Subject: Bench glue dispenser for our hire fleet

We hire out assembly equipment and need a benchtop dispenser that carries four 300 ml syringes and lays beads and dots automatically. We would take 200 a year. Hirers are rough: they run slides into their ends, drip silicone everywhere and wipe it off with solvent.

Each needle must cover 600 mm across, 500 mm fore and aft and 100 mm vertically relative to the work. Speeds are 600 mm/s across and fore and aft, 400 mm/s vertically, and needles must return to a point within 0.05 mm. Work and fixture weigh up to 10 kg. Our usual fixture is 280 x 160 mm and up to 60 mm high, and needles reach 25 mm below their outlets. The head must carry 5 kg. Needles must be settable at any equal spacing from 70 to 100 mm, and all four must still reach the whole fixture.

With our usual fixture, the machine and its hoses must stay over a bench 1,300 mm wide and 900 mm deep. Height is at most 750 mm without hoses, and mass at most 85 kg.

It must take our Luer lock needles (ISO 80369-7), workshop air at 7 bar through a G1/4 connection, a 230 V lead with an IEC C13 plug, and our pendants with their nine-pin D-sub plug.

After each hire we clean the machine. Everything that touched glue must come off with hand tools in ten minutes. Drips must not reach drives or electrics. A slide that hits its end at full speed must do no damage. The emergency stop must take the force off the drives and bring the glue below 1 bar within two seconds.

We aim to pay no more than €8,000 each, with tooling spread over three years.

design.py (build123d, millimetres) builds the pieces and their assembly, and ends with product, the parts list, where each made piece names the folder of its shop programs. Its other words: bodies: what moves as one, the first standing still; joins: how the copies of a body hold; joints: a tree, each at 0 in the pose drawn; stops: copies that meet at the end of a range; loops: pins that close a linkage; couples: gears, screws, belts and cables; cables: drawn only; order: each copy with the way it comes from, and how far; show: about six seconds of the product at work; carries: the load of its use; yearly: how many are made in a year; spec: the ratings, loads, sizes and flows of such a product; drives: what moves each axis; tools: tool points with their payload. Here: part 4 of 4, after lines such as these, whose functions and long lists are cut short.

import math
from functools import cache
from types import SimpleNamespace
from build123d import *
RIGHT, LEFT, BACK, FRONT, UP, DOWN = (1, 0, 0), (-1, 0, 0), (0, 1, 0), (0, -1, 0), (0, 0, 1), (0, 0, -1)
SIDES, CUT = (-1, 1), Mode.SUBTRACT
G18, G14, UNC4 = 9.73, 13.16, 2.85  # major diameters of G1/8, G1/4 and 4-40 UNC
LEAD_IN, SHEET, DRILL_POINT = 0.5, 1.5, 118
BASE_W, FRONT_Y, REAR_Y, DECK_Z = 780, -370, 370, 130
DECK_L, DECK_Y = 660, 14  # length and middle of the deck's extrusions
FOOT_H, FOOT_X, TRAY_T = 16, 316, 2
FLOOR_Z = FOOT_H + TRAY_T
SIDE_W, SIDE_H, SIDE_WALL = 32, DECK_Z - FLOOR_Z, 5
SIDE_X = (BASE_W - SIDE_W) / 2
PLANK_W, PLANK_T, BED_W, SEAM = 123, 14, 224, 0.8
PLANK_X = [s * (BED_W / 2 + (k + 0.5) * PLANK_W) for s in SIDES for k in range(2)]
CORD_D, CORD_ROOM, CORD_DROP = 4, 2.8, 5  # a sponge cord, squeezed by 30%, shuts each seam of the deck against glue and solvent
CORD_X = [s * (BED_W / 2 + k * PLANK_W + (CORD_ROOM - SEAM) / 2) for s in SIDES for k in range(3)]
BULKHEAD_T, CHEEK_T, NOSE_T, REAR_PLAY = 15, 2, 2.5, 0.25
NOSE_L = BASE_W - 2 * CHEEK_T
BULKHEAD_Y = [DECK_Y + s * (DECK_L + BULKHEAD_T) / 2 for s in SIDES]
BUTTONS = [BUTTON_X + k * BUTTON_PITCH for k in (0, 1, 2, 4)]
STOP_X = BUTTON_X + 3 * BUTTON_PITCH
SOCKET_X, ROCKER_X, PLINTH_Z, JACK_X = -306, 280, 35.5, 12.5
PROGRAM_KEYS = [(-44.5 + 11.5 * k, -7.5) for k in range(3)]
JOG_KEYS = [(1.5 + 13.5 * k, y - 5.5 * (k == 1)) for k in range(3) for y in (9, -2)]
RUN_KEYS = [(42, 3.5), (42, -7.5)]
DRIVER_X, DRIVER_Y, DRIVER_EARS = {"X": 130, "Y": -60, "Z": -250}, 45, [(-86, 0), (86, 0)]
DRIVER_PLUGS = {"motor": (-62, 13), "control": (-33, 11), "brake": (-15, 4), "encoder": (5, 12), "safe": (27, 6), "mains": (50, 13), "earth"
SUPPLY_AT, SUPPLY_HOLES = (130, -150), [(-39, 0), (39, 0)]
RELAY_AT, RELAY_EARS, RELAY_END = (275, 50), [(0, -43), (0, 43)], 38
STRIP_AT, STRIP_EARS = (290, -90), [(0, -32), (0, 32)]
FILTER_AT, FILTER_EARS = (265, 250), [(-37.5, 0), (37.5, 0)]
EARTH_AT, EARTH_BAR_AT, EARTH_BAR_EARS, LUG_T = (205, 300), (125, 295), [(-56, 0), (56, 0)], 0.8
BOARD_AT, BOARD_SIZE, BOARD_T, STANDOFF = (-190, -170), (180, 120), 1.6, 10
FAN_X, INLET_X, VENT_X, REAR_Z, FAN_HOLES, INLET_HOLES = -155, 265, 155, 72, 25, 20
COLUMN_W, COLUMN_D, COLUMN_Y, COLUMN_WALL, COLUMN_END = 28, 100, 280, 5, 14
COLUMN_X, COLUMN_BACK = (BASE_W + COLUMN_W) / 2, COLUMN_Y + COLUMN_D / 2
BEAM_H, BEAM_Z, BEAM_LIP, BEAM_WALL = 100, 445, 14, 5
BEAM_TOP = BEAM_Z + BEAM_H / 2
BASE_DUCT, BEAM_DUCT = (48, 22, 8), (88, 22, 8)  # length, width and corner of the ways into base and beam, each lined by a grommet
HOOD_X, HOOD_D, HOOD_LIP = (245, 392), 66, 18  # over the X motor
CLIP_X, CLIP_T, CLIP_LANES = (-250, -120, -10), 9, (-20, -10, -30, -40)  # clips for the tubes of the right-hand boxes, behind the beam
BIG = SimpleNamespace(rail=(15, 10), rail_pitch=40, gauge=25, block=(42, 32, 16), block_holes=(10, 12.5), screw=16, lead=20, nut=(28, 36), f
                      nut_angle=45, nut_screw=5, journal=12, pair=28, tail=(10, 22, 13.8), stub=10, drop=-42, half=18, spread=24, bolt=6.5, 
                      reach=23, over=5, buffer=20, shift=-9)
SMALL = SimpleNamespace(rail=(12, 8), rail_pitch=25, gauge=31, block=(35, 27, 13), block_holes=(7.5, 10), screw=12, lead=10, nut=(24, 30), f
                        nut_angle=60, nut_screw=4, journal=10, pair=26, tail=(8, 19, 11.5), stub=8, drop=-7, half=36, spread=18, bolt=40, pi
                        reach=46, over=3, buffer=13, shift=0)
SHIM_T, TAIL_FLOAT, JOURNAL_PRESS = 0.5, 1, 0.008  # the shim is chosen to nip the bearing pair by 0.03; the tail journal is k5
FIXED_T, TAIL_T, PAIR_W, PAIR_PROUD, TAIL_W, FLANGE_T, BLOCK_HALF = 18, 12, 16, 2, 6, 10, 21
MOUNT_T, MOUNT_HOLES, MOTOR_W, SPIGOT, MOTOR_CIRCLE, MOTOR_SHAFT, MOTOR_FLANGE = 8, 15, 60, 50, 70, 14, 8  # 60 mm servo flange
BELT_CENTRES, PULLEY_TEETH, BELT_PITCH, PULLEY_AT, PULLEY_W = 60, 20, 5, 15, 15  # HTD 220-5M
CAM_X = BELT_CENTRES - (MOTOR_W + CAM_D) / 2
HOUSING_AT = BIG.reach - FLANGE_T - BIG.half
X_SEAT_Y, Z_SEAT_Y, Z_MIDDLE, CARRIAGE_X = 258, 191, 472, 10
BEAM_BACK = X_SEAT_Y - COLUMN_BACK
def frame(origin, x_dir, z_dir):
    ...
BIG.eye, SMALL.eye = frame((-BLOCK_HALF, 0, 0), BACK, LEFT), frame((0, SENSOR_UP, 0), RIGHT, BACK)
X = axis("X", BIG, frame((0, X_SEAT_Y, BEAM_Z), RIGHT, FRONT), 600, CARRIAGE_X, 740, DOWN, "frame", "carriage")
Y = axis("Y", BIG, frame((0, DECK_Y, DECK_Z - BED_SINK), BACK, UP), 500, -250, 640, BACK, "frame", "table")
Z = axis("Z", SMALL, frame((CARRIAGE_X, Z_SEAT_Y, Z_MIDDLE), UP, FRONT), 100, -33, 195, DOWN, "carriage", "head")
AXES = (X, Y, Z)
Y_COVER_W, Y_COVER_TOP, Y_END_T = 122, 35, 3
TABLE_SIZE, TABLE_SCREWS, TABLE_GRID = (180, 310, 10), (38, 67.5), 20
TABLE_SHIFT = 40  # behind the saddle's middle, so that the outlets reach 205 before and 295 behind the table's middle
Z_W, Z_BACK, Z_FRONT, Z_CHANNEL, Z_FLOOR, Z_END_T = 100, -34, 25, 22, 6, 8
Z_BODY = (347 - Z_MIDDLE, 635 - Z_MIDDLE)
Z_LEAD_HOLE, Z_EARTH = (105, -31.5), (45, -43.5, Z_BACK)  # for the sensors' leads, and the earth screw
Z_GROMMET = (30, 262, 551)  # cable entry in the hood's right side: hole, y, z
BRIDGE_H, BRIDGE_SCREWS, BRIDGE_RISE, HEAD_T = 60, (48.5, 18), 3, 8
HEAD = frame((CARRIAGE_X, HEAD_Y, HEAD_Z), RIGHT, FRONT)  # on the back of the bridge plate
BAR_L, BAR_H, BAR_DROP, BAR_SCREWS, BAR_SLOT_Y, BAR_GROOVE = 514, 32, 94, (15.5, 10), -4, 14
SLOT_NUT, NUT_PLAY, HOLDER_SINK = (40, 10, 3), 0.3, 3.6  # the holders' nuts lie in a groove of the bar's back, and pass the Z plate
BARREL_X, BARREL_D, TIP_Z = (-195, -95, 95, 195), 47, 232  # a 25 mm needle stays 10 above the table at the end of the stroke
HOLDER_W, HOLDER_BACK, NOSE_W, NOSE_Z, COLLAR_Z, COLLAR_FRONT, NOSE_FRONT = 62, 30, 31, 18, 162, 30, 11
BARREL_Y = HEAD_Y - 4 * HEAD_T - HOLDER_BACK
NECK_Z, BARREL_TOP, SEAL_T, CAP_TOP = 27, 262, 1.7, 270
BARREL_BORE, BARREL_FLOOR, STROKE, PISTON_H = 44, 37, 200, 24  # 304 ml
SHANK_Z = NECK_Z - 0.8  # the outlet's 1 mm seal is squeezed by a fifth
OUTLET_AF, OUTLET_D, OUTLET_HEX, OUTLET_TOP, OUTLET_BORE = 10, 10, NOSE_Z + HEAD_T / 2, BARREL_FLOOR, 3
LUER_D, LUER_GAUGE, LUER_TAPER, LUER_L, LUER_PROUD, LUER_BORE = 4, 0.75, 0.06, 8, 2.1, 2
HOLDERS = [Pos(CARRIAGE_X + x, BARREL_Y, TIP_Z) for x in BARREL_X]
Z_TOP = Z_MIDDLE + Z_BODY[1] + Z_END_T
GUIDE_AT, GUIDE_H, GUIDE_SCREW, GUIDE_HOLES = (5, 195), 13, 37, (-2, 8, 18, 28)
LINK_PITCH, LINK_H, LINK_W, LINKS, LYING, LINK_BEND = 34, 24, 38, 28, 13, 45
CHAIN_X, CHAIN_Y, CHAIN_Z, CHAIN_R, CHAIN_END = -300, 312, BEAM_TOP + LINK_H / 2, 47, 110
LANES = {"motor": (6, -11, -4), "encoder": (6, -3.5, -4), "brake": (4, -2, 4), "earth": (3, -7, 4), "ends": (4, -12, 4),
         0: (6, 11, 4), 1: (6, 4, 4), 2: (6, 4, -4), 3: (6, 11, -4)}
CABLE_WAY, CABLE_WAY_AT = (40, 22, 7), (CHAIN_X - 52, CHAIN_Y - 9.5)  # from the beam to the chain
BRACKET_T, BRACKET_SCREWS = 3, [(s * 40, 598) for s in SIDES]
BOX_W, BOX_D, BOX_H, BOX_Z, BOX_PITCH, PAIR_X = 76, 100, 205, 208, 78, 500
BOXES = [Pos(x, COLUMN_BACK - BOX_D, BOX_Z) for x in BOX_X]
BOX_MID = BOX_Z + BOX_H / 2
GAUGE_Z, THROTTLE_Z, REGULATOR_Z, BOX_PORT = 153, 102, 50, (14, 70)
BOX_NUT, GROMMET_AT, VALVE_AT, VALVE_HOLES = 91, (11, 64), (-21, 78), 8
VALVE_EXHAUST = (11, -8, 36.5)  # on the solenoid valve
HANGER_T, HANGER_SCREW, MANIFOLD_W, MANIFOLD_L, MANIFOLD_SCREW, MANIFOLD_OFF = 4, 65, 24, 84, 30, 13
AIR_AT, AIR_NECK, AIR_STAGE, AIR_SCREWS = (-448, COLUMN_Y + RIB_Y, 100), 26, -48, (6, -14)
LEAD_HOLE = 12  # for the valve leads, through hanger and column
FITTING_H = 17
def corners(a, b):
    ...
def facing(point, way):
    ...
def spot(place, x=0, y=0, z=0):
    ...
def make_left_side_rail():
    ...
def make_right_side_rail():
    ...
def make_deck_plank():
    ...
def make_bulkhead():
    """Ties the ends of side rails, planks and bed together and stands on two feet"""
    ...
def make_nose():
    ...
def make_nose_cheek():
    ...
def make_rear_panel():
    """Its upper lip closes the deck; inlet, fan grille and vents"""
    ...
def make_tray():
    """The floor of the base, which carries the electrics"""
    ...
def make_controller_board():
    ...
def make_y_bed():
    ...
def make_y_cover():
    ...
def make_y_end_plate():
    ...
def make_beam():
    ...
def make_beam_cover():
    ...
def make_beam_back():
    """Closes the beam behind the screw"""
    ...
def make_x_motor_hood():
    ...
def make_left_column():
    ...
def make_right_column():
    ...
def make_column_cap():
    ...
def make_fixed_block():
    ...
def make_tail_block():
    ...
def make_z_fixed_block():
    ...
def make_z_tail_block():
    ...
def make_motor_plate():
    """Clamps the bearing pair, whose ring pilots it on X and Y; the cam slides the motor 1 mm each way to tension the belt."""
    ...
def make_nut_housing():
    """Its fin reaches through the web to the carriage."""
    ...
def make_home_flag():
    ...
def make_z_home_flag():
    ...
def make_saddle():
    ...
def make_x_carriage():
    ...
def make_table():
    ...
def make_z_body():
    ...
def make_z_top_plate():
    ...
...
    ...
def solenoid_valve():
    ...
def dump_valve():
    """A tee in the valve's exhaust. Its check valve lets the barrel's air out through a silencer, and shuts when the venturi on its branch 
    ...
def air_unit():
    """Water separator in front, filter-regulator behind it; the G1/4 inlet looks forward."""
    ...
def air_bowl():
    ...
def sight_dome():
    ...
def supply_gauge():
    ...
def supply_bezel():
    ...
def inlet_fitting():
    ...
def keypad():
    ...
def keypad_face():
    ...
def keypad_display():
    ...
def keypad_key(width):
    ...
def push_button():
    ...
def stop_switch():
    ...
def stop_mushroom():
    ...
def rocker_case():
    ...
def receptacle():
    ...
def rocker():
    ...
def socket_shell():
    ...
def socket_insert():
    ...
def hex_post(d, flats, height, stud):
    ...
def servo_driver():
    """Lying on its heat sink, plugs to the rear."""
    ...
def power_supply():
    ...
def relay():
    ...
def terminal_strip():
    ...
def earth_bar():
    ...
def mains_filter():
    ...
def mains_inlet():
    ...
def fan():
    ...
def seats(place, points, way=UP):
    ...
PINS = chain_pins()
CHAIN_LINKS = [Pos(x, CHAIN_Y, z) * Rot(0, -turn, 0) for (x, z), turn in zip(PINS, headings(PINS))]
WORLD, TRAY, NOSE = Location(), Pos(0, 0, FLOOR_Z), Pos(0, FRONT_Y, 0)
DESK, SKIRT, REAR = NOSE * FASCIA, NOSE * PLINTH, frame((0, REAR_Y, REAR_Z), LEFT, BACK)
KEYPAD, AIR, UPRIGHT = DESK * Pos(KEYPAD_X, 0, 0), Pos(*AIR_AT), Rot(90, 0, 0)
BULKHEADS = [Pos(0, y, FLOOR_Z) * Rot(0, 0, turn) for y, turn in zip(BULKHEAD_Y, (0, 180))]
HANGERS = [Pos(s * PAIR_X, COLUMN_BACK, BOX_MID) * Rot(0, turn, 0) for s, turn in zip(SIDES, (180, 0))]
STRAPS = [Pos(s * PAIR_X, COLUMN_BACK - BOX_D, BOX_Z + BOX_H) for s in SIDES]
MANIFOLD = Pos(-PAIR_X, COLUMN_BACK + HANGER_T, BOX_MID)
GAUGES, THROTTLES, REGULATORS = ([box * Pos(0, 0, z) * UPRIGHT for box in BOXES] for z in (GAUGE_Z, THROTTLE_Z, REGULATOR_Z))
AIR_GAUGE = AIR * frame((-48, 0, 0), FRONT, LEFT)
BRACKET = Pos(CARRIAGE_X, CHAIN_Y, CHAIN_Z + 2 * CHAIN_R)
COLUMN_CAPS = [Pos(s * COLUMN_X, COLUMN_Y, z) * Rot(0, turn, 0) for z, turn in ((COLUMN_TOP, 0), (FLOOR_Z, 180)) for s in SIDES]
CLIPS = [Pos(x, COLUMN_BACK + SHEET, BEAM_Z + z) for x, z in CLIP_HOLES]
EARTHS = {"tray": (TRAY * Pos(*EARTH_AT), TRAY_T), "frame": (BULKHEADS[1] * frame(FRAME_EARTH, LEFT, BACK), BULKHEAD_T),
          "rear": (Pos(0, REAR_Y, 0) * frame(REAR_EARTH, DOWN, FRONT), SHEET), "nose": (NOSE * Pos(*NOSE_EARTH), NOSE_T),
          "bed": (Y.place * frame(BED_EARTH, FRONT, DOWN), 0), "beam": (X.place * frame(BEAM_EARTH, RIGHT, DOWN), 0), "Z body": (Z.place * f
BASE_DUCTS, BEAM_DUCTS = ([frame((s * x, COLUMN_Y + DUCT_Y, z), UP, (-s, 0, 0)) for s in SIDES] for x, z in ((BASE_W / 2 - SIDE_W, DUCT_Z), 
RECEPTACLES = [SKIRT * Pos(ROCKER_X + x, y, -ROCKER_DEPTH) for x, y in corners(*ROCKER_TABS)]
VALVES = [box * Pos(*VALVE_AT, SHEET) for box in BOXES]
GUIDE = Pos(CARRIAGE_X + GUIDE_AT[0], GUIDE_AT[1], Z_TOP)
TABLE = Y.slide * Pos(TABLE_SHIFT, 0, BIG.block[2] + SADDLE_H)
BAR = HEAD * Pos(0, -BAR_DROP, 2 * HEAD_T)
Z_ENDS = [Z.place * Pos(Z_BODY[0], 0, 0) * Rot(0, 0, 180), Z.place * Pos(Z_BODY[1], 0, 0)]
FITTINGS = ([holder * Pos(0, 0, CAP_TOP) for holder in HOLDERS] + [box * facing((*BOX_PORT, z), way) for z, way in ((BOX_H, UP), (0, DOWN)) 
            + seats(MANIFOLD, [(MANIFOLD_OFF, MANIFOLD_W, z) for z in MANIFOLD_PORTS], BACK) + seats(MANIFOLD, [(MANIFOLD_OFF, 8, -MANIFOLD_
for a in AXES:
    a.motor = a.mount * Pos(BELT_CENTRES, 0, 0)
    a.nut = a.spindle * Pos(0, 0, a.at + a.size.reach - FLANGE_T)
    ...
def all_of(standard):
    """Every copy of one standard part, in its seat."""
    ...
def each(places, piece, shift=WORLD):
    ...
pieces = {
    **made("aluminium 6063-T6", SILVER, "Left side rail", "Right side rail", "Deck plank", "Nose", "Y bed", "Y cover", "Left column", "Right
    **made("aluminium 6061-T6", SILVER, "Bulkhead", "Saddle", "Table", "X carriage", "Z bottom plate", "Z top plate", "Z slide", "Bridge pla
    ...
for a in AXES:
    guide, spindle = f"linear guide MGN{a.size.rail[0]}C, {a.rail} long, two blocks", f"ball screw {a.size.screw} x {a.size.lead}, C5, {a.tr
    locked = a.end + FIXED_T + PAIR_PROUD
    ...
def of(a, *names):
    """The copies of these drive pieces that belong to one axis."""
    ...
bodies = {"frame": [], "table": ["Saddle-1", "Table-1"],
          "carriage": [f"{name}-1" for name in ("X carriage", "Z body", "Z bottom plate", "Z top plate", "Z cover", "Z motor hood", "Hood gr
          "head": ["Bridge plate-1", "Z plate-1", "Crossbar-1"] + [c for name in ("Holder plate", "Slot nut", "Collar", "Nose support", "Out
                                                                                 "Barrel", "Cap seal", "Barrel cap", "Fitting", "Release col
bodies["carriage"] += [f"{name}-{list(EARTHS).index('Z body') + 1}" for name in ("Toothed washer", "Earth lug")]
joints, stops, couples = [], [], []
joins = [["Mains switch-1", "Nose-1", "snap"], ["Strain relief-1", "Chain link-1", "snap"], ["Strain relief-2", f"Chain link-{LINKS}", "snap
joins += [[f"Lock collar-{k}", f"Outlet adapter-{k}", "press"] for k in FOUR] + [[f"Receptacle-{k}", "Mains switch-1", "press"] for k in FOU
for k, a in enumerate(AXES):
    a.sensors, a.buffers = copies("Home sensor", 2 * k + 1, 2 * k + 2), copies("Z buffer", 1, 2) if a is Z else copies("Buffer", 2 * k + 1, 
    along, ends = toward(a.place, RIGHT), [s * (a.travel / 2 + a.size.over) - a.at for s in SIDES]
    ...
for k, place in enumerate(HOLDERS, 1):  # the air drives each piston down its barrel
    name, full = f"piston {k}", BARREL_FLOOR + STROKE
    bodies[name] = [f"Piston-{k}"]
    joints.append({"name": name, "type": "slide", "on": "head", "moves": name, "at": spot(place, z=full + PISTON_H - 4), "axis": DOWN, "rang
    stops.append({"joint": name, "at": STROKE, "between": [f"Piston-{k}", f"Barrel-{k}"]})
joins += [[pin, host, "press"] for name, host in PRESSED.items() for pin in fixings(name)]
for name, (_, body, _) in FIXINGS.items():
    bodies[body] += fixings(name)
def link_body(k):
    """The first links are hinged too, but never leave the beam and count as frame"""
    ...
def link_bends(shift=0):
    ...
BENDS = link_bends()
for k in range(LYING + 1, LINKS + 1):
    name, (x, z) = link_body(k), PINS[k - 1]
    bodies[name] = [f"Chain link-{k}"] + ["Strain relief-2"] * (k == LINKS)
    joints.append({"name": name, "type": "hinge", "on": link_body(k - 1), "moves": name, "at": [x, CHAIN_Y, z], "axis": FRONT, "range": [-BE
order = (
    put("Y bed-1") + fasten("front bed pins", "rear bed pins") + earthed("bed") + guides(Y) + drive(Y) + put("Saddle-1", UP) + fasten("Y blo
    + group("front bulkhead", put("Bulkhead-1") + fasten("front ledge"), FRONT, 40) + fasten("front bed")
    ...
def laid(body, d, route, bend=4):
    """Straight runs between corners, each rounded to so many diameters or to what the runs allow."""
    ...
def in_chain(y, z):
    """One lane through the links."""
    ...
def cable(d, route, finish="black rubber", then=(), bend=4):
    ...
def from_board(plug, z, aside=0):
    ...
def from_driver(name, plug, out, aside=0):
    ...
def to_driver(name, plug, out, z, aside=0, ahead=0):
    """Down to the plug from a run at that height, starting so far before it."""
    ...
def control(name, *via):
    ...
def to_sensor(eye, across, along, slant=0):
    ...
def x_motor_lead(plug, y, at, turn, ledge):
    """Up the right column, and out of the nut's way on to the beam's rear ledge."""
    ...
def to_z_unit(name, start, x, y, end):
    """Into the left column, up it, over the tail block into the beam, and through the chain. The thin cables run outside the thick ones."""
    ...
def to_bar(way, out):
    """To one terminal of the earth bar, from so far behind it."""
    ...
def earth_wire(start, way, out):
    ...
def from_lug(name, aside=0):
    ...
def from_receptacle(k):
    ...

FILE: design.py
def valve_lead(k):
    s, box, second = SIDES[k // 2], BOXES[k], k % 2
    y, z, hole = 304 - 4 * second, 66, BOX_MID - 2 + 4 * second
    start = from_board("left valves", 88 + 4 * second, 5 * second - 2.5) + [(-290 - 5 * second, 200, 88 + 4 * second), (-290 - 5 * second, y, z)] if s < 0 else \
        from_board("right valves", 44, 5 * second - 2.5) + [(-135 + 6 * second, -50 - 5 * second, 44), (240 + 5 * second, -45 - 5 * second, 54), (240 + 5 * second, 100, z), (240 + 5 * second, y, z)]
    entry = [spot(box, GROMMET_AT[0] - 4, depth, GROMMET_AT[1]) for depth in (BOX_D + 20, VALVE_AT[1] + 3)]
    return cable(3, start + [(s * COLUMN_X, y, z), (s * COLUMN_X, y, hole), (s * COLUMN_X, COLUMN_BACK + 48, hole), spot(box, GROMMET_AT[0] - 4, BOX_D + 48, GROMMET_AT[1] - 12), *entry,
                             spot(box, VALVE_AT[0] + 11, VALVE_AT[1] + 3, GROMMET_AT[1])])


def box_tubes(k):
    """Supply to the regulator; from it to valve, throttle and gauge; the valve to the outlet; its dump valve to the venturi, which blows out below."""
    box, (x, y), outlet = BOXES[k], BOX_PORT, FITTINGS[12 + k]
    behind = 72 + 7 * k
    past = [(x, COLUMN_BACK + HOOD_D + 5, 450 - 10 * k) for x in (215, 420)]
    across = [(-420, COLUMN_BACK + behind - 15, 450 - 10 * k), *clipped(k, -330)[::-1], *past] if k > 1 else []
    supply = [spot(outlet, z=FITTING_H - 8), spot(outlet, z=behind - HANGER_T - MANIFOLD_W), *across, spot(box, 14, BOX_D + behind, 64), spot(box, 14, 46, 64)]
    thin = [[(0, 14, 74), (0, 14, 86)], [(-14, 46, 64), (-14, 61, 64), (-14, 61, 120), (0, 56, GAUGE_Z), (0, 36, GAUGE_Z)], [(0, 70, 52), (0, 70, 87)]]
    thick = [[(-14, 46, 36), (-14, 64, 36)], [(-10, 86, 28), (29, 86, 28), (29, 86, 135), (x, y, 168), (x, y, 190)], [(x, 78, 92), (x, 78, 86), (22, 76, 72), (22, 72, 52), (x, y, 34), (x, y, 15)]]
    return [cable(6, supply, TUBE)] + [cable(d, [spot(box, *p) for p in run], TUBE) for d, runs in ((4, thin), (6, thick)) for run in runs]


def clipped(lane, end):
    return [(x, *spot(CLIPS[0], 0, CLIP_T / 2, CLIP_LANES[lane])[1:]) for x in (90, end)]


def barrel_tube(k, arch, fan_out):
    """From an air box over to the chain, up behind the Z unit, through the guide and down to the cap."""
    outlet, cap, x, lane = FITTINGS[4 + k], FITTINGS[k], spot(GUIDE, GUIDE_HOLES[k])[0], LANES[k][1:]
    y, low, high, top = CHAIN_Y + lane[0], CHAIN_Z + lane[1], CHAIN_Z + 2 * CHAIN_R - lane[1], Z_TOP + GUIDE_H / 2
    way_in = [spot(outlet, z=FITTING_H - 8), spot(outlet, z=FITTING_H + 14), *arch, (CHAIN_X - (14 if k < 2 else 48), y, low), (CHAIN_X + 5, y, low)]
    way_up = laid("carriage", 6, [(CARRIAGE_X + CHAIN_END, y, high), (x, y, high), (x, y, top), (x, GUIDE_AT[1] - 16, top)])
    return cable(6, way_in, TUBE, in_chain(*lane) + way_up + fan_out + [["head", spot(cap, z=z), DOWN] for z in (FITTING_H + 4, FITTING_H - 8)], 14)

TUBE, MAINS, EARTH, HOOD_SIDE = "#e4e9e4 plastic", "grey rubber", "#6fb52c rubber", CARRIAGE_X + MOTOR_W / 2 + PLUG_H
CORES = "#6b4226 rubber", "#2a62c8 rubber"  # live and neutral
# Supply rails
#   230 V AC, 4.8 A: fused inlet (T10 A), filter, two-pole rocker, terminal strip; from the strip a cable each to the power supply and the three drivers; cores of 1 mm2
#   Earth: inlet to its own stud on the tray, and on to the earth bar. From the bar one wire each to frame, rear panel, nose, Y bed, beam, Z body, strip (for the supply) and each driver;
#     from each driver to its motor by the fourth core. Side rails, planks and columns are bonded by their screws, whose seats and threads are masked in anodising
#   24 V DC, 4.2 A (1.1 A used): power supply to the controller board (fuse 2 A), which feeds the safety relay and makes 5 V (keypad, pendant, driver inputs) and 3.3 V
#   24 V DC, safe, 0.9 A: from the relay's third contact back to the board, for valves and brake and to enable the step outputs
# Stop
#   Each of the stop switch's two contacts is a channel of the safety relay, whose first two contacts feed the two STO inputs of all drivers. The stop thus takes the torque off
#   and shorts the windings, sets the brake and vents the barrels, without the processor. The relay checks its contacts, and closes again only when the last button is pressed and let go.
#   A guard switch or light curtain goes in series with the two channels, at the relay's terminals
# Loads and inputs
#   X, Y, Z motor (2.8 A, 8.5 A peak; Z half of that) and encoder: their own driver, by two 6 mm cables; X up the right column, Z up the left and through the chain
#   Drivers: step, direction, enable and both limits from the board, 5 mm cables. Their torque limits are set to 150 N at the slide, on Z beyond the head's weight, behind the guard too, until buffers and tail blocks are tested at full thrust
#   Z brake (0.3 A): the Z driver's brake output, with a varistor, fed from the safe rail. It lifts only while the motor holds, and sets before the driver lets go on an alarm
#   Four valves (0.13 A each): the board's low-side outputs; fan: 24 V from the board
#   Six end sensors (one of each axis is also its home), four buttons, safe rail sense: the board's optocoupler inputs; keypad and pendant socket: its two serial ports
# Air: a shut valve empties its barrel through the dump valve. With 3 m of tube the way passes as 2.6 mm2: from 7 to 1 bar in 0.1 s with the barrel full and 0.9 s
#   with it nearly empty, so the controller shuts it ahead of a bead's end. Then the venturi sucks back
cables = [
    cable(6, [(INLET_X, 346, REAR_Z), (INLET_X, 328, REAR_Z), (INLET_X, 302, 35), (INLET_X, 282, 35)], MAINS),
    cable(3, [(INLET_X - 8, 346, REAR_Z + 8), (INLET_X - 8, 326, REAR_Z + 8), (248, 305, 35)] + from_lug("tray", 1.5)[::-1], EARTH),
    earth_wire(from_lug("tray", -1.5) + [(234, 278, 24)], "tray", -17),
    earth_wire(from_lug("frame") + [(240, 332, 40), (200, 332, 24)], "frame", 37),
    earth_wire(from_lug("rear") + [(315, 335, 58), (300, 326, 24)], "rear", 31),
    earth_wire(from_lug("nose") + [(240, -346, 40), (240, -305, 40), (238, -285, 21), (238, 210, 21)], "nose", -45),
    earth_wire([(279, -97, 25), (232, -97, 25), (232, -70, 21), (232, 205, 21)], "strip", -50),
    earth_wire(from_lug("bed") + [(101, 270, 95), (101, 319, 80)], "bed", 24),
    earth_wire(from_lug("beam") + [(368, 274, 479), (376, 310, 479), (399, 310, 479), (399, 310, 80), (330, 310, 80), (300, 320, 30)], "beam", 25),
    earth_wire(from_driver("X", "earth", 25), "X", -70),
    earth_wire(from_driver("Y", "earth", 75), "Y", -50),
    earth_wire(from_driver("Z", "earth", 45) + [(-150, 215, 24)], "Z", -35),
    *[cable(3, route, colour) for k, colour in enumerate(CORES) for route in (
        [(262 + 6 * k, 218, 35), (262 + 6 * k, 196 + 5 * k, 35), (340 + 4 * k, 168 + 4 * k, 38), (340 + 4 * k, -240, 30 + 6 * k), *from_receptacle(2 + k)[::-1]],
        [*from_receptacle(k), (252 - 4 * k, -230, 30 + 6 * k), (252 - 4 * k, 6 * k - 113, 25), (279, 6 * k - 113, 25)])],
    cable(6, [(279, -83, 25), (222, -83, 30), (222, -140.5, 37), (194, -140.5, 37)], MAINS),
    *[cable(6, [(301, y, 25), (x, y, 25), (x, row, 27), (DRIVER_X[name] + DRIVER_PLUGS["mains"][0], row, 27)] + from_driver(name, "mains", 15)[::-1], MAINS)
      for name, y, x, row in (("X", -77, 320, 170), ("Y", -90, 327, 180), ("Z", -103, 334, 190))],
    cable(4, from_board("supply", 54) + [(187, -178.5, 54), (187, -178.5, 34)], "red rubber"),
    cable(5, [spot(DESK, STOP_X, 0, -40), spot(DESK, STOP_X, 0, -75), (RELAY_AT[0] - 4, -40, 72), (RELAY_AT[0] - 4, RELAY_AT[1] - RELAY_END, 72)], "red rubber"),
    cable(3, [spot(DESK, BUTTONS[-1] + 3.3, 0, z) for z in (-32, -70)] + [(RELAY_AT[0] + 5, -40, 72), (RELAY_AT[0] + 5, RELAY_AT[1] - RELAY_END, 72)]),
    cable(4, from_board("relay", 46) + [(-70, -85, 46), (200, -75, 46), (RELAY_AT[0], -20, 42), (RELAY_AT[0], RELAY_AT[1] - RELAY_END, 42)], "red rubber"),
    *[cable(4, [(RELAY_AT[0] + x, RELAY_AT[1] + RELAY_END, 56), (RELAY_AT[0] + x, DRIVER_Y + 80 + out, 56)] + to_driver(name, "safe", out, 56, ahead=28), "red rubber")
      for name, x, out in (("X", -6, 16), ("Y", 0, 30), ("Z", 6, 36))],
    cable(3, from_board("brake", 70) + [(DRIVER_X["Z"] - 13, -30, 70)] + to_driver("Z", "brake", 14, 70, 2), "red rubber"),
    cable(3, from_board("fan", 100) + [(FAN_X + 24, 300, 96), (FAN_X + 24, 330, 90), (FAN_X + 24, REAR_Y - 16.5, 90)]),
    cable(4, from_board("keypad", 60) + [spot(KEYPAD, z=-72), spot(KEYPAD, z=-13)], "grey rubber"),
    cable(4, from_board("pendant", 50) + [(-280, -295, 42), (-284, -326, 37), (SOCKET_X + 3, -346, PLINTH_Z)], "grey rubber"),
    *[cable(3, from_board("buttons", 44, 7.5 - 5 * k) + [(-120.5 - 5 * k, -245 - 5 * k, 44), (x, -245 - 5 * k, 44), spot(DESK, x, 0, -95), spot(DESK, x, 0, -32)]) for k, x in enumerate(BUTTONS[::-1])],
    control("X", (-170, -78, 52), (97, -78, 52)), control("Y"), control("Z"),
    cable(6, from_driver("Y", "motor", 45) + [spot(Y.motor, x, -35, POWER_PLUG) for x in (62, 10)]),
    cable(6, from_driver("Y", "encoder", 40) + [spot(Y.motor, 0, -35, ENCODER_PLUG - z) for z in (36, 8)]),
    cable(3, from_board("Y ends", 52, -2) + [(-156, -272, 52), (40, -272, 52), (47, -311, 72)] + to_sensor(Y.eyes[0], -1, 1)),
    cable(3, from_board("Y ends", 57, 2) + [(-152, -200, 57), (47, -200, 57), (47, -60, 89), (47, 321, 89)] + to_sensor(Y.eyes[1], 1, -1)),
    x_motor_lead("motor", 305, POWER_PLUG, 384, 357),
    x_motor_lead("encoder", 298.5, ENCODER_PLUG, 380, 353),
    cable(3, from_board("X ends", 82, -2) + [(-345, -222, 82), (-345, 310, 80), (-398, 310, 80), (-398, 310, 417.5), (-382, 310, 417.5)] + to_sensor(X.eyes[0], -1, 1)),
    cable(3, from_board("X ends", 57, 2) + [(-208, -242, 57), (350, -242, 57), (350, -100, 80), (350, 294.5, 80), (399, 294.5, 80), (399, 294, 417.5)] + to_sensor(X.eyes[1], 1, -1)),
    to_z_unit("motor", from_driver("Z", "motor", 45) + [(-312, 297, 73)], -399, 297, [(92, 301, 582), (78, 257, 557), (HOOD_SIDE, 257, 557)]),
    to_z_unit("encoder", from_driver("Z", "encoder", 45) + [(-245, 304, 73)], -399, 304, [(90, 308.5, 586), (70, 266, 564), (HOOD_SIDE - 4, 264, 530)]),
    to_z_unit("brake", from_driver("Z", "brake", 45, -2) + [(-267, 309, 58)], -410, 309, [(104, 310, 576), (82, 260, 547), (56, 259, 546), (HOOD_SIDE, 258, 551)]),
    to_z_unit("earth", to_bar("Z body", 26)[::-1] + [(-150, 321, 24), (-300, 303, 58)], -410, 303, [(104, 305, 574), (82, 254, 549), (53, 254, 549)] + from_lug("Z body")[::-1]),
    to_z_unit("ends", from_board("Z ends", 94) + [(-338, -200, 94), (-338, 296, 58)], -410, 296,
              [(98, 300, 570), (76, 271, 548), (54, 271, 549), (46, 272, 579), *[spot(Z.place, Z_LEAD_HOLE[0] + 1.3, Z_LEAD_HOLE[1], z) for z in (-42, 15)], *to_sensor(Z.eyes[1], -1, 1, 4.5)]),
    {"d": 2.5, "finish": "black rubber", "through": laid("carriage", 2.5, to_sensor(Z.eyes[1], -1, 1)[::-1] + [
        spot(Z.place, s * (Z_LEAD_HOLE[0] - 2), Z_LEAD_HOLE[1], z) for s, z in ((1, 18), (1, -18), (-1, -18), (-1, 18))] + to_sensor(Z.eyes[0], -1, -1))},
    *[valve_lead(k) for k in range(4)],
    cable(6, [spot(FITTINGS[17], z=9), spot(FITTINGS[17], z=45), (-422, 352, 125), (-422, 352, 212), spot(FITTINGS[16], z=52), spot(FITTINGS[16], z=9)], TUBE),
    *[tube for k in range(4) for tube in box_tubes(k)],
    barrel_tube(0, [(-533, 303, 545), (-497, 307, 618), (-418, 314, 626)], [["carriage", [-21, 144, 632], [-10, -4, -3]], ["head", [-145, 105, 575], [-7, -1, -7]]]),
    barrel_tube(1, [(-478, 303, 545), (-452, 306, 606), (-400, 310, 608)], [["carriage", [12, 138, 626], [-7, -5, -5]], ["head", [-62, 104, 574], [-6, -1, -8]]]),
    barrel_tube(2, [(477, 348, 486), (472, 348, 562), (424, 350, 602), (408, 352, 540), (408, 352, 400), (338, 385, 280), (268, 408, 395), (190, 408, 452), *clipped(0, -350), (-390, 352, 507)],
                [["carriage", [47, 140, 670], [4, -9, 0]], ["head", [95, 97, 586], [3, 0, -10]]]),
    barrel_tube(3, [(549, 305, 555), (538, 382, 555), (526, 388, 435), (470, 395, 380), (390, 432, 445), (190, 420, 460), *clipped(1, -320), (-350, 364, 474), (-370, 348, 508)],
                [["carriage", [95, 148, 667], [9, -4, 0]], ["head", [190, 102, 590], [4, -1, -9]]])]


# ---------------------------------------------------------------- Show
def traverse(start, end, seconds, **others):
    """X from start to end in short moves, with the chain rolling along; others: (start, end) of axes that move with it."""
    count = round(10 * seconds)
    moves = []
    for k in range(1, count + 1):
        x = start + (end - start) * k / count
        links = {name: bend - BENDS[name] for name, bend in list(link_bends(x).items())[:-1]}
        moves.append({"move": {"X": x} | {name: p + (q - p) * k / count for name, (p, q) in others.items()} | links, "seconds": seconds / count, "steady": True})
    return moves


UNDER = BARREL_Y - DECK_Y - Y.at - TABLE_SHIFT  # the table's middle under the outlets
show = (traverse(0, -34, 1, Y=(0, UNDER - 50), Z=(0, 60)) + [{"move": {"Z": -10}, "seconds": 0.5}] + traverse(-34, 34, 0.6) + [{"move": {"Y": UNDER + 50}, "seconds": 0.7, "steady": True}]
        + traverse(34, -34, 0.6) + [{"move": {"Y": UNDER - 50}, "seconds": 0.7, "steady": True}, {"move": {"Z": 40}, "seconds": 0.3}]
        + traverse(-34, -170, 0.7, Y=(UNDER - 50, UNDER)) + [{"move": {"Z": z}, "seconds": 0.3} for z in (-10, 40)]
        + traverse(-170, 170, 1.6) + [{"move": {"Z": z}, "seconds": 0.3} for z in (-10, 40)] + traverse(170, 0, 1, Y=(UNDER, 0), Z=(40, 0)))


def thrust(a, torque):
    """Newtons at the slide from N m at the motor, through belt and screw at 90%."""
    return round(0.9 * torque * math.tau * 1000 / a.size.lead)


if __name__ == "__main__":
    assembly = Compound(children=[
        frame((-SIDE_X, DECK_Y, FLOOR_Z), BACK, UP) * make_left_side_rail(),  # Left side rail-1
        frame((SIDE_X, DECK_Y, FLOOR_Z), BACK, UP) * make_right_side_rail(),  # Right side rail-1
        *each([frame((x, DECK_Y + SEAM / 2, DECK_Z), BACK if x < 0 else FRONT, UP) for x in PLANK_X], make_deck_plank()),  # Deck plank
        *each([Pos(x, DECK_Y, DECK_Z - CORD_DROP) for x in CORD_X], deck_seal()),  # Deck seal
        *each(BULKHEADS, make_bulkhead()),  # Bulkhead
        NOSE * make_nose(),  # Nose-1
        *each([NOSE * Pos(s * (NOSE_L + CHEEK_T) / 2, 0, 0) for s in SIDES], make_nose_cheek()),  # Nose cheek
        Pos(0, REAR_Y, 0) * make_rear_panel(),  # Rear panel-1
        TRAY * make_tray(),  # Tray-1
        *each([Pos(s * FOOT_X, y, 0) for s in SIDES for y in BULKHEAD_Y], foot()),  # Foot
        Y.place * make_y_bed(),  # Y bed-1
        Y.place * make_y_cover(),  # Y cover-1
        *each([Y.place * Pos(s * (DECK_L + Y_END_T) / 2, 0, 0) for s in SIDES], make_y_end_plate()),  # Y end plate
        Y.slide * Pos(0, 0, BIG.block[2]) * make_saddle(),  # Saddle-1
        TABLE * make_table(),  # Table-1
        Pos(-COLUMN_X, COLUMN_Y, 0) * make_left_column(),  # Left column-1
        Pos(COLUMN_X, COLUMN_Y, 0) * make_right_column(),  # Right column-1
        *each(COLUMN_CAPS, make_column_cap()),  # Column cap
        X.place * make_beam(),  # Beam-1
        X.place * Pos(0, 0, BEAM_BACK + COLUMN_D) * make_beam_cover(),  # Beam cover-1
        X.place * Pos(0, 0, BEAM_BACK) * make_beam_back(),  # Beam back-1
        X.place * Pos(0, 0, BEAM_BACK) * make_x_motor_hood(),  # X motor hood-1
        Pos(*CABLE_WAY_AT, BEAM_TOP) * slot_grommet(CABLE_WAY, BEAM_WALL),  # Beam grommet-1
        *each(BASE_DUCTS, slot_grommet(BASE_DUCT, SIDE_W + COLUMN_WALL)),  # Base duct grommet
        *each(BEAM_DUCTS, slot_grommet(BEAM_DUCT, COLUMN_WALL)),  # Beam duct grommet
        *each(CLIPS, tube_clip()),  # Tube clip
        X.slide * Pos(0, 0, BIG.block[2]) * make_x_carriage(),  # X carriage-1
        Z.place * make_z_body(),  # Z body-1
        Z_ENDS[0] * make_z_bottom_plate(),  # Z bottom plate-1
        Z_ENDS[1] * make_z_top_plate(),  # Z top plate-1
        Z.place * Pos(sum(Z_BODY) / 2, 0, Z_FRONT) * make_z_cover(),  # Z cover-1
        Z.place * make_z_motor_hood(),  # Z motor hood-1
        facing((CARRIAGE_X + Z_W / 2 + SHEET, *Z_GROMMET[1:]), RIGHT) * grommet(Z_GROMMET[0]),  # Hood grommet-1
        GUIDE * make_tube_guide(),  # Tube guide-1
        Z.slide * Pos(0, 0, SMALL.block[2]) * make_z_slide(),  # Z slide-1
        HEAD * make_bridge_plate(),  # Bridge plate-1
        HEAD * Pos(0, 0, HEAD_T) * make_z_plate(),  # Z plate-1
        BAR * make_crossbar(),  # Crossbar-1
        *each(HOLDERS, make_holder_plate(), Pos(0, HOLDER_BACK, 0)),  # Holder plate
        *each([BAR * Pos(x, BAR_SLOT_Y, NUT_PLAY) for x in BARREL_X], make_slot_nut()),  # Slot nut
        *each(HOLDERS, make_collar(), Pos(0, 0, COLLAR_Z)),  # Collar
        *each(HOLDERS, make_nose_support(), Pos(0, 0, NOSE_Z)),  # Nose support
        *each(HOLDERS, make_outlet_adapter()),  # Outlet adapter
        *each(HOLDERS, make_lock_collar()),  # Lock collar
        *each(HOLDERS, thumb_screw(), facing((0, -BARREL_D / 2 - 8, COLLAR_Z), FRONT)),  # Thumb screw
        *each(HOLDERS, barrel()),  # Barrel
        *each(HOLDERS, piston(), Pos(0, 0, BARREL_FLOOR + STROKE)),  # Piston
        *each(HOLDERS, ring(42, 49.6, 2), Pos(0, 0, BARREL_TOP + SEAL_T - 2)),  # Cap seal
        *each(HOLDERS, ring(5, 8, 1), Pos(0, 0, SHANK_Z)),  # Outlet seal
        *each(HOLDERS, barrel_cap()),  # Barrel cap
        *each(FITTINGS, fitting()),  # Fitting
        *each(FITTINGS, release_collar()),  # Release collar
        *each([X.place * Pos(0, s * BIG.gauge, 0) for s in SIDES], guide_rail(X)),  # X rail
        *each([Y.place * Pos(0, s * BIG.gauge, 0) for s in SIDES], guide_rail(Y)),  # Y rail
        *each([Z.place * Pos(0, s * SMALL.gauge, 0) for s in SIDES], guide_rail(Z)),  # Z rail
        *each([X.slide * Pos(x, y, 0) for y, x in corners(BIG.gauge, BIG.spread)], guide_block(BIG)),  # X block
        *each([Y.slide * Pos(x, y, 0) for y, x in corners(BIG.gauge, BIG.spread)], guide_block(BIG)),  # Y block
        *each([Z.slide * Pos(x, y, 0) for y, x in corners(SMALL.gauge, SMALL.spread)], guide_block(SMALL)),  # Z block
        X.mount * Pos(0, 0, -X.end - FIXED_T) * ball_screw(X),  # X ball screw-1
        Y.mount * Pos(0, 0, -Y.end - FIXED_T) * ball_screw(Y),  # Y ball screw-1
        Z.mount * Pos(0, 0, -Z.end - FIXED_T) * ball_screw(Z),  # Z ball screw-1
        X.nut * ball_nut(BIG),  # X ball nut-1
        Y.nut * ball_nut(BIG),  # Y ball nut-1
        Z.nut * ball_nut(SMALL),  # Z ball nut-1
        *each([a.spindle * Pos(0, 0, a.at + HOUSING_AT) for a in (X, Y)], make_nut_housing()),  # Nut housing
        *each([a.spindle * Pos(0, 0, a.end) for a in (X, Y)], make_fixed_block()),  # Fixed block
        *each([a.spindle * Pos(0, 0, -a.end) for a in (X, Y)], make_tail_block()),  # Tail block
        Z.spindle * Pos(0, 0, Z.end) * make_z_fixed_block(),  # Z fixed block-1
        Z.spindle * Pos(0, 0, -Z.end) * make_z_tail_block(),  # Z tail block-1
        *each([X.pair, Y.pair], ring(BIG.journal, BIG.journal + 5, PAIR_W)),  # Thrust bearing inner
        *each([X.pair, Y.pair], ring(BIG.journal + 5.2, BIG.pair, PAIR_W)),  # Thrust bearing outer
        Z.pair * ring(SMALL.journal, SMALL.journal + 5, PAIR_W),  # Z thrust bearing inner-1
        Z.pair * ring(SMALL.journal + 5.2, SMALL.pair, PAIR_W),  # Z thrust bearing outer-1
        *each([X.pair, Y.pair], ring(20, BIG.pair, SHIM_T), Pos(0, 0, -SHIM_T)),  # Shim
        Z.pair * Pos(0, 0, -SHIM_T) * ring(19, SMALL.pair, SHIM_T),  # Z shim-1
        *each([X.tail, Y.tail], ring(BIG.tail[0], BIG.tail[2], TAIL_W)),  # Tail bearing inner
        *each([X.tail, Y.tail], ring(BIG.tail[2] + 0.2, BIG.tail[1], TAIL_W)),  # Tail bearing outer
        Z.tail * ring(SMALL.tail[0], SMALL.tail[2], TAIL_W),  # Z tail bearing inner-1
        Z.tail * ring(SMALL.tail[2] + 0.2, SMALL.tail[1], TAIL_W),  # Z tail bearing outer-1
        *each([X.mount, Y.mount], lock_nut(BIG), Pos(0, 0, PAIR_PROUD)),  # Lock nut
        Z.mount * Pos(0, 0, PAIR_PROUD) * lock_nut(SMALL),  # Z lock nut-1
        *each([X.mount, Y.mount], parallel_key(BIG), Pos(0, 0, PULLEY_AT)),  # Key
        Z.mount * Pos(0, 0, PULLEY_AT) * parallel_key(SMALL),  # Z key-1
        *each([a.mount for a in AXES], make_motor_plate()),  # Motor plate
        *each([a.mount for a in AXES], tension_cam(), Pos(CAM_X, 0, 0)),  # Tension cam
        *each([X.motor, Y.motor], servo(91)),  # Servo
        *each([X.motor, Y.motor], servo_rotor(), Rot(0, 0, 180)),  # Servo rotor
        Z.motor * servo(100),  # Z servo-1
        Z.motor * Rot(0, 0, 180) * servo_rotor(),  # Z servo rotor-1
        *each([a.motor for a in AXES], pulley(MOTOR_SHAFT, True), Pos(0, 0, PULLEY_AT) * Rot(0, 0, 180)),  # Motor pulley
        *each([X.mount, Y.mount], pulley(BIG.stub), Pos(0, 0, PULLEY_AT)),  # Screw pulley
        Z.mount * Pos(0, 0, PULLEY_AT) * pulley(SMALL.stub),  # Z screw pulley-1
        *each([a.mount for a in AXES], belt(), Pos(0, 0, PULLEY_AT)),  # Belt
        *each(X.bumpers + Y.bumpers, buffer(BIG)),  # Buffer
        *each(Z.bumpers, buffer(SMALL)),  # Z buffer
        *each([eye for a in AXES for eye in a.eyes], home_sensor()),  # Home sensor
        *each([X.flag, Y.flag], make_home_flag()),  # Home flag
        Z.flag * make_z_home_flag(),  # Z home flag-1
        Pos(CHAIN_X - LINK_PITCH, CHAIN_Y, CHAIN_Z) * chain_link(studs=False),  # Chain fixed end-1
        *each(CHAIN_LINKS, chain_link()),  # Chain link
        *each([CHAIN_LINKS[0], CHAIN_LINKS[-1]], strain_relief()),  # Strain relief
        BRACKET * Pos(CHAIN_END, 0, 0) * Rot(0, 180, 0) * chain_link(eyes=False),  # Chain moving end-1
        BRACKET * make_chain_bracket(),  # Chain bracket-1
        *each(BOXES, make_air_box()),  # Air box
        *each(BOXES, make_air_box_cover()),  # Air box cover
        *each(HANGERS, make_box_hanger()),  # Box hanger
        *each(STRAPS, make_box_strap()),  # Box strap
        *each(BOXES, grommet(20), facing((GROMMET_AT[0], BOX_D, GROMMET_AT[1]), BACK)),  # Box grommet
        *each(HANGERS, grommet(LEAD_HOLE, HANGER_T + COLUMN_END), facing((COLUMN_X - PAIR_X, HANGER_T, 0), BACK)),  # Column grommet
        *each(FITTINGS[4:12], socket_fitting(), facing((0, 0, -SHEET), DOWN)),  # Female fitting
        *each(GAUGES, gauge_case()),  # Gauge
        *each(GAUGES, gauge_dial()),  # Gauge dial
        *each(GAUGES, gauge_pointer()),  # Gauge pointer
        *each(GAUGES, gauge_glass()),  # Gauge window
        *each(GAUGES, ring_nut(40, 48, 6), facing((0, 0, -SHEET), DOWN)),  # Gauge nut
        *each(REGULATORS, regulator()),  # Regulator
        *each(REGULATORS, knob(27, 24), Pos(0, 0, 10)),  # Regulator knob
        *each(REGULATORS, ring_nut(30, 41, 7)),  # Regulator nut
        *each(THROTTLES, throttle()),  # Throttle
        *each(THROTTLES, nut(12, 15, 3)),  # Throttle nut
        *each(THROTTLES, throttle_knob()),  # Throttle knob
        *each(THROTTLES, venturi(), Pos(0, 0, -26)),  # Venturi
        *each(VALVES, solenoid_valve()),  # Solenoid valve
        *each(VALVES, dump_valve(), frame(VALVE_EXHAUST, BACK, RIGHT)),  # Dump valve
        MANIFOLD * make_manifold(),  # Manifold-1
        AIR * make_filter_bracket(),  # Filter bracket-1
        AIR * air_unit(),  # Air unit-1
        AIR * Pos(0, 0, 40) * knob(28, 36),  # Air unit knob-1
        AIR * Pos(0, 0, AIR_NECK + BRACKET_T) * ring_nut(30, 38, 7),  # Air unit nut-1
        *each([AIR * Pos(0, y, -20) for y in (0, AIR_STAGE)], air_bowl()),  # Air bowl
        AIR * Pos(2, AIR_STAGE, 18) * sight_dome(),  # Sight dome-1
        AIR * facing((0, AIR_STAGE - 28, 0), FRONT) * inlet_fitting(),  # Inlet fitting-1
        AIR_GAUGE * supply_gauge(),  # Air gauge-1
        AIR_GAUGE * supply_bezel(),  # Air gauge bezel-1
        AIR_GAUGE * gauge_dial(),  # Air gauge dial-1
        AIR_GAUGE * gauge_pointer(),  # Air gauge pointer-1
        AIR_GAUGE * gauge_glass(),  # Air gauge window-1
        KEYPAD * keypad(),  # Keypad-1
        KEYPAD * keypad_face(),  # Keypad face-1
        KEYPAD * keypad_display(),  # Keypad display-1
        *each([KEYPAD * Pos(*p) for p in PROGRAM_KEYS], keypad_key(9)),  # Program key
        *each([KEYPAD * Pos(*p) for p in JOG_KEYS], keypad_key(10.5)),  # Jog key
        *each([KEYPAD * Pos(*p) for p in RUN_KEYS], keypad_key(11.5)),  # Run key
        *each([DESK * Pos(x, 0, 0) for x in BUTTONS], push_button()),  # Push button
        *each(seats(DESK, [(x, 0, -NOSE_T) for x in BUTTONS], DOWN), nut(19, 22, 3)),  # Button nut
        DESK * Pos(STOP_X, 0, 0) * stop_switch(),  # Stop switch-1
        DESK * Pos(STOP_X, 0, 0) * stop_mushroom(),  # Stop mushroom-1
        DESK * facing((STOP_X, 0, -NOSE_T), DOWN) * ring_nut(22, 28, 6),  # Stop nut-1
        SKIRT * Pos(ROCKER_X, 0, 0) * rocker_case(),  # Mains switch-1
        SKIRT * Pos(ROCKER_X, 0, 0) * rocker(),  # Rocker-1
        *each(RECEPTACLES, receptacle()),  # Receptacle
        SKIRT * Pos(SOCKET_X, 0, -NOSE_T) * socket_shell(),  # Pendant socket-1
        SKIRT * Pos(SOCKET_X, 0, -NOSE_T) * socket_insert(),  # Socket insert-1
        *each([SKIRT * Pos(SOCKET_X + s * JACK_X, 0, 0) for s in SIDES], hex_post(UNC4, 4.75, 4, 6.5)),  # Jack post
        *each([TRAY * Pos(x, DRIVER_Y, 0) for x in DRIVER_X.values()], servo_driver()),  # Servo driver
        TRAY * Pos(*SUPPLY_AT) * power_supply(),  # Power supply-1
        TRAY * Pos(*RELAY_AT) * relay(),  # Relay-1
        TRAY * Pos(*STRIP_AT) * terminal_strip(),  # Terminal strip-1
        TRAY * Pos(*FILTER_AT) * mains_filter(),  # Mains filter-1
        TRAY * Pos(*EARTH_BAR_AT) * earth_bar(),  # Earth bar-1
        *each([place for place, _ in EARTHS.values()], earth_lug(), Pos(0, 0, LUG_T)),  # Earth lug
        *each([place for place, _ in EARTHS.values()], toothed_washer()),  # Toothed washer
        TRAY * Pos(*BOARD_AT, STANDOFF) * make_controller_board(),  # Controller board-1
        REAR * Pos(-INLET_X, 0, 0) * mains_inlet(),  # Mains inlet-1
        REAR * Pos(-FAN_X, 0, -SHEET) * fan(),  # Fan-1
        *all_of("CLINCH M3"),  # Clinch nut M3
        *all_of("CLINCH M4"),  # Clinch nut M4
        *all_of("ISO10511 M3"),  # Nylon nut M3
        *all_of("ISO10511 M4"),  # Nylon nut M4
        *all_of("ISO10511 M5"),  # Nylon nut M5
        *all_of("ISO2338 4x10"),  # Dowel 4x10
        *all_of("ISO2338 5x12"),  # Dowel 5x12
        *all_of("ISO2338 6x12"),  # Dowel 6x12
        *all_of("ISO4026 M4x6"),  # Set screw M4x6
        *all_of("ISO4032 M4"),  # Nut M4
        *all_of("ISO4762 M3x8"),  # Cap screw M3x8
        *all_of("ISO4762 M3x10"),  # Cap screw M3x10
        *all_of("ISO4762 M3x12"),  # Cap screw M3x12
        *all_of("ISO4762 M3x16"),  # Cap screw M3x16
        *all_of("ISO4762 M4x8"),  # Cap screw M4x8
        *all_of("ISO4762 M4x12"),  # Cap screw M4x12
        *all_of("ISO4762 M4x16"),  # Cap screw M4x16
        *all_of("ISO4762 M4x20"),  # Cap screw M4x20
        *all_of("ISO4762 M4x25"),  # Cap screw M4x25
        *all_of("ISO4762 M4x40"),  # Cap screw M4x40
        *all_of("ISO4762 M5x10"),  # Cap screw M5x10
        *all_of("ISO4762 M5x16"),  # Cap screw M5x16
        *all_of("ISO4762 M6x16"),  # Cap screw M6x16
        *all_of("ISO4762 M6x20"),  # Cap screw M6x20
        *all_of("ISO4762 M8x20"),  # Cap screw M8x20
        *all_of("ISO7089 M5"),  # Washer M5
        *all_of("ISO7380 M3x6"),  # Button screw M3x6
        *all_of("ISO7380 M3x8"),  # Button screw M3x8
        *all_of("ISO7380 M3x10"),  # Button screw M3x10
        *all_of("ISO7380 M4x6"),  # Button screw M4x6
        *all_of("ISO7380 M4x8"),  # Button screw M4x8
        *all_of("ISO7380 M4x10"),  # Button screw M4x10

        *all_of("ISO7380 M4x20"),  # Button screw M4x20
        *all_of("ISO7380 M4x25"),  # Button screw M4x25
        *all_of("ISO7380 M5x12"),  # Button screw M5x12
        *all_of("ISO7380 M5x20"),  # Button screw M5x20
        *all_of("STANDOFF M3x12"),  # Standoff M3x12
    ])

product = {
    "name": "Benchtop four-barrel glue dispensing robot",
    "yearly": 200,
    "pieces": pieces,
    "bodies": bodies,
    "joins": joins,
    "joints": joints,
    "stops": stops,
    "couples": couples,
    "loops": [{"between": [link_body(LINKS), "carriage"], "at": [PINS[-1][0], CHAIN_Y, PINS[-1][1]], "axis": BACK}],
    "drives": [{"joint": a.name, "by": of(a, "Servo", "Servo rotor"), "rated": thrust(a, torque), "peak": thrust(a, 3 * torque), "speed": speed, "brake": a is Z}
               for a, torque, speed in ((X, 1.27, 600), (Y, 1.27, 600), (Z, 0.64, 400))],
    "tools": [{"on": "Crossbar-1", "at": [CARRIAGE_X, BARREL_Y, TIP_Z], "payload_kg": 5}, {"on": "Table-1", "at": spot(TABLE, z=TABLE_SIZE[2]), "payload_kg": 10}],
    "carries": [{"on": ["Table-1"], "newtons": 100}, {"on": ["Crossbar-1"], "newtons": 50}],
    "cables": cables,
    "order": order,
    "show": show,
    "spec": {"grams": 75000, "volts": 230, "watts": 1100, "size": [1120, None, 650], "mates": [["Air unit-1", "G1/4"]],
             "flows": [{"of": "silicone adhesive", "bar": 7, "in": spot(HOLDERS[0], z=NECK_Z + 30), "out": spot(HOLDERS[0], z=OUTLET_HEX + 2), "bore": LUER_BORE}]},
}
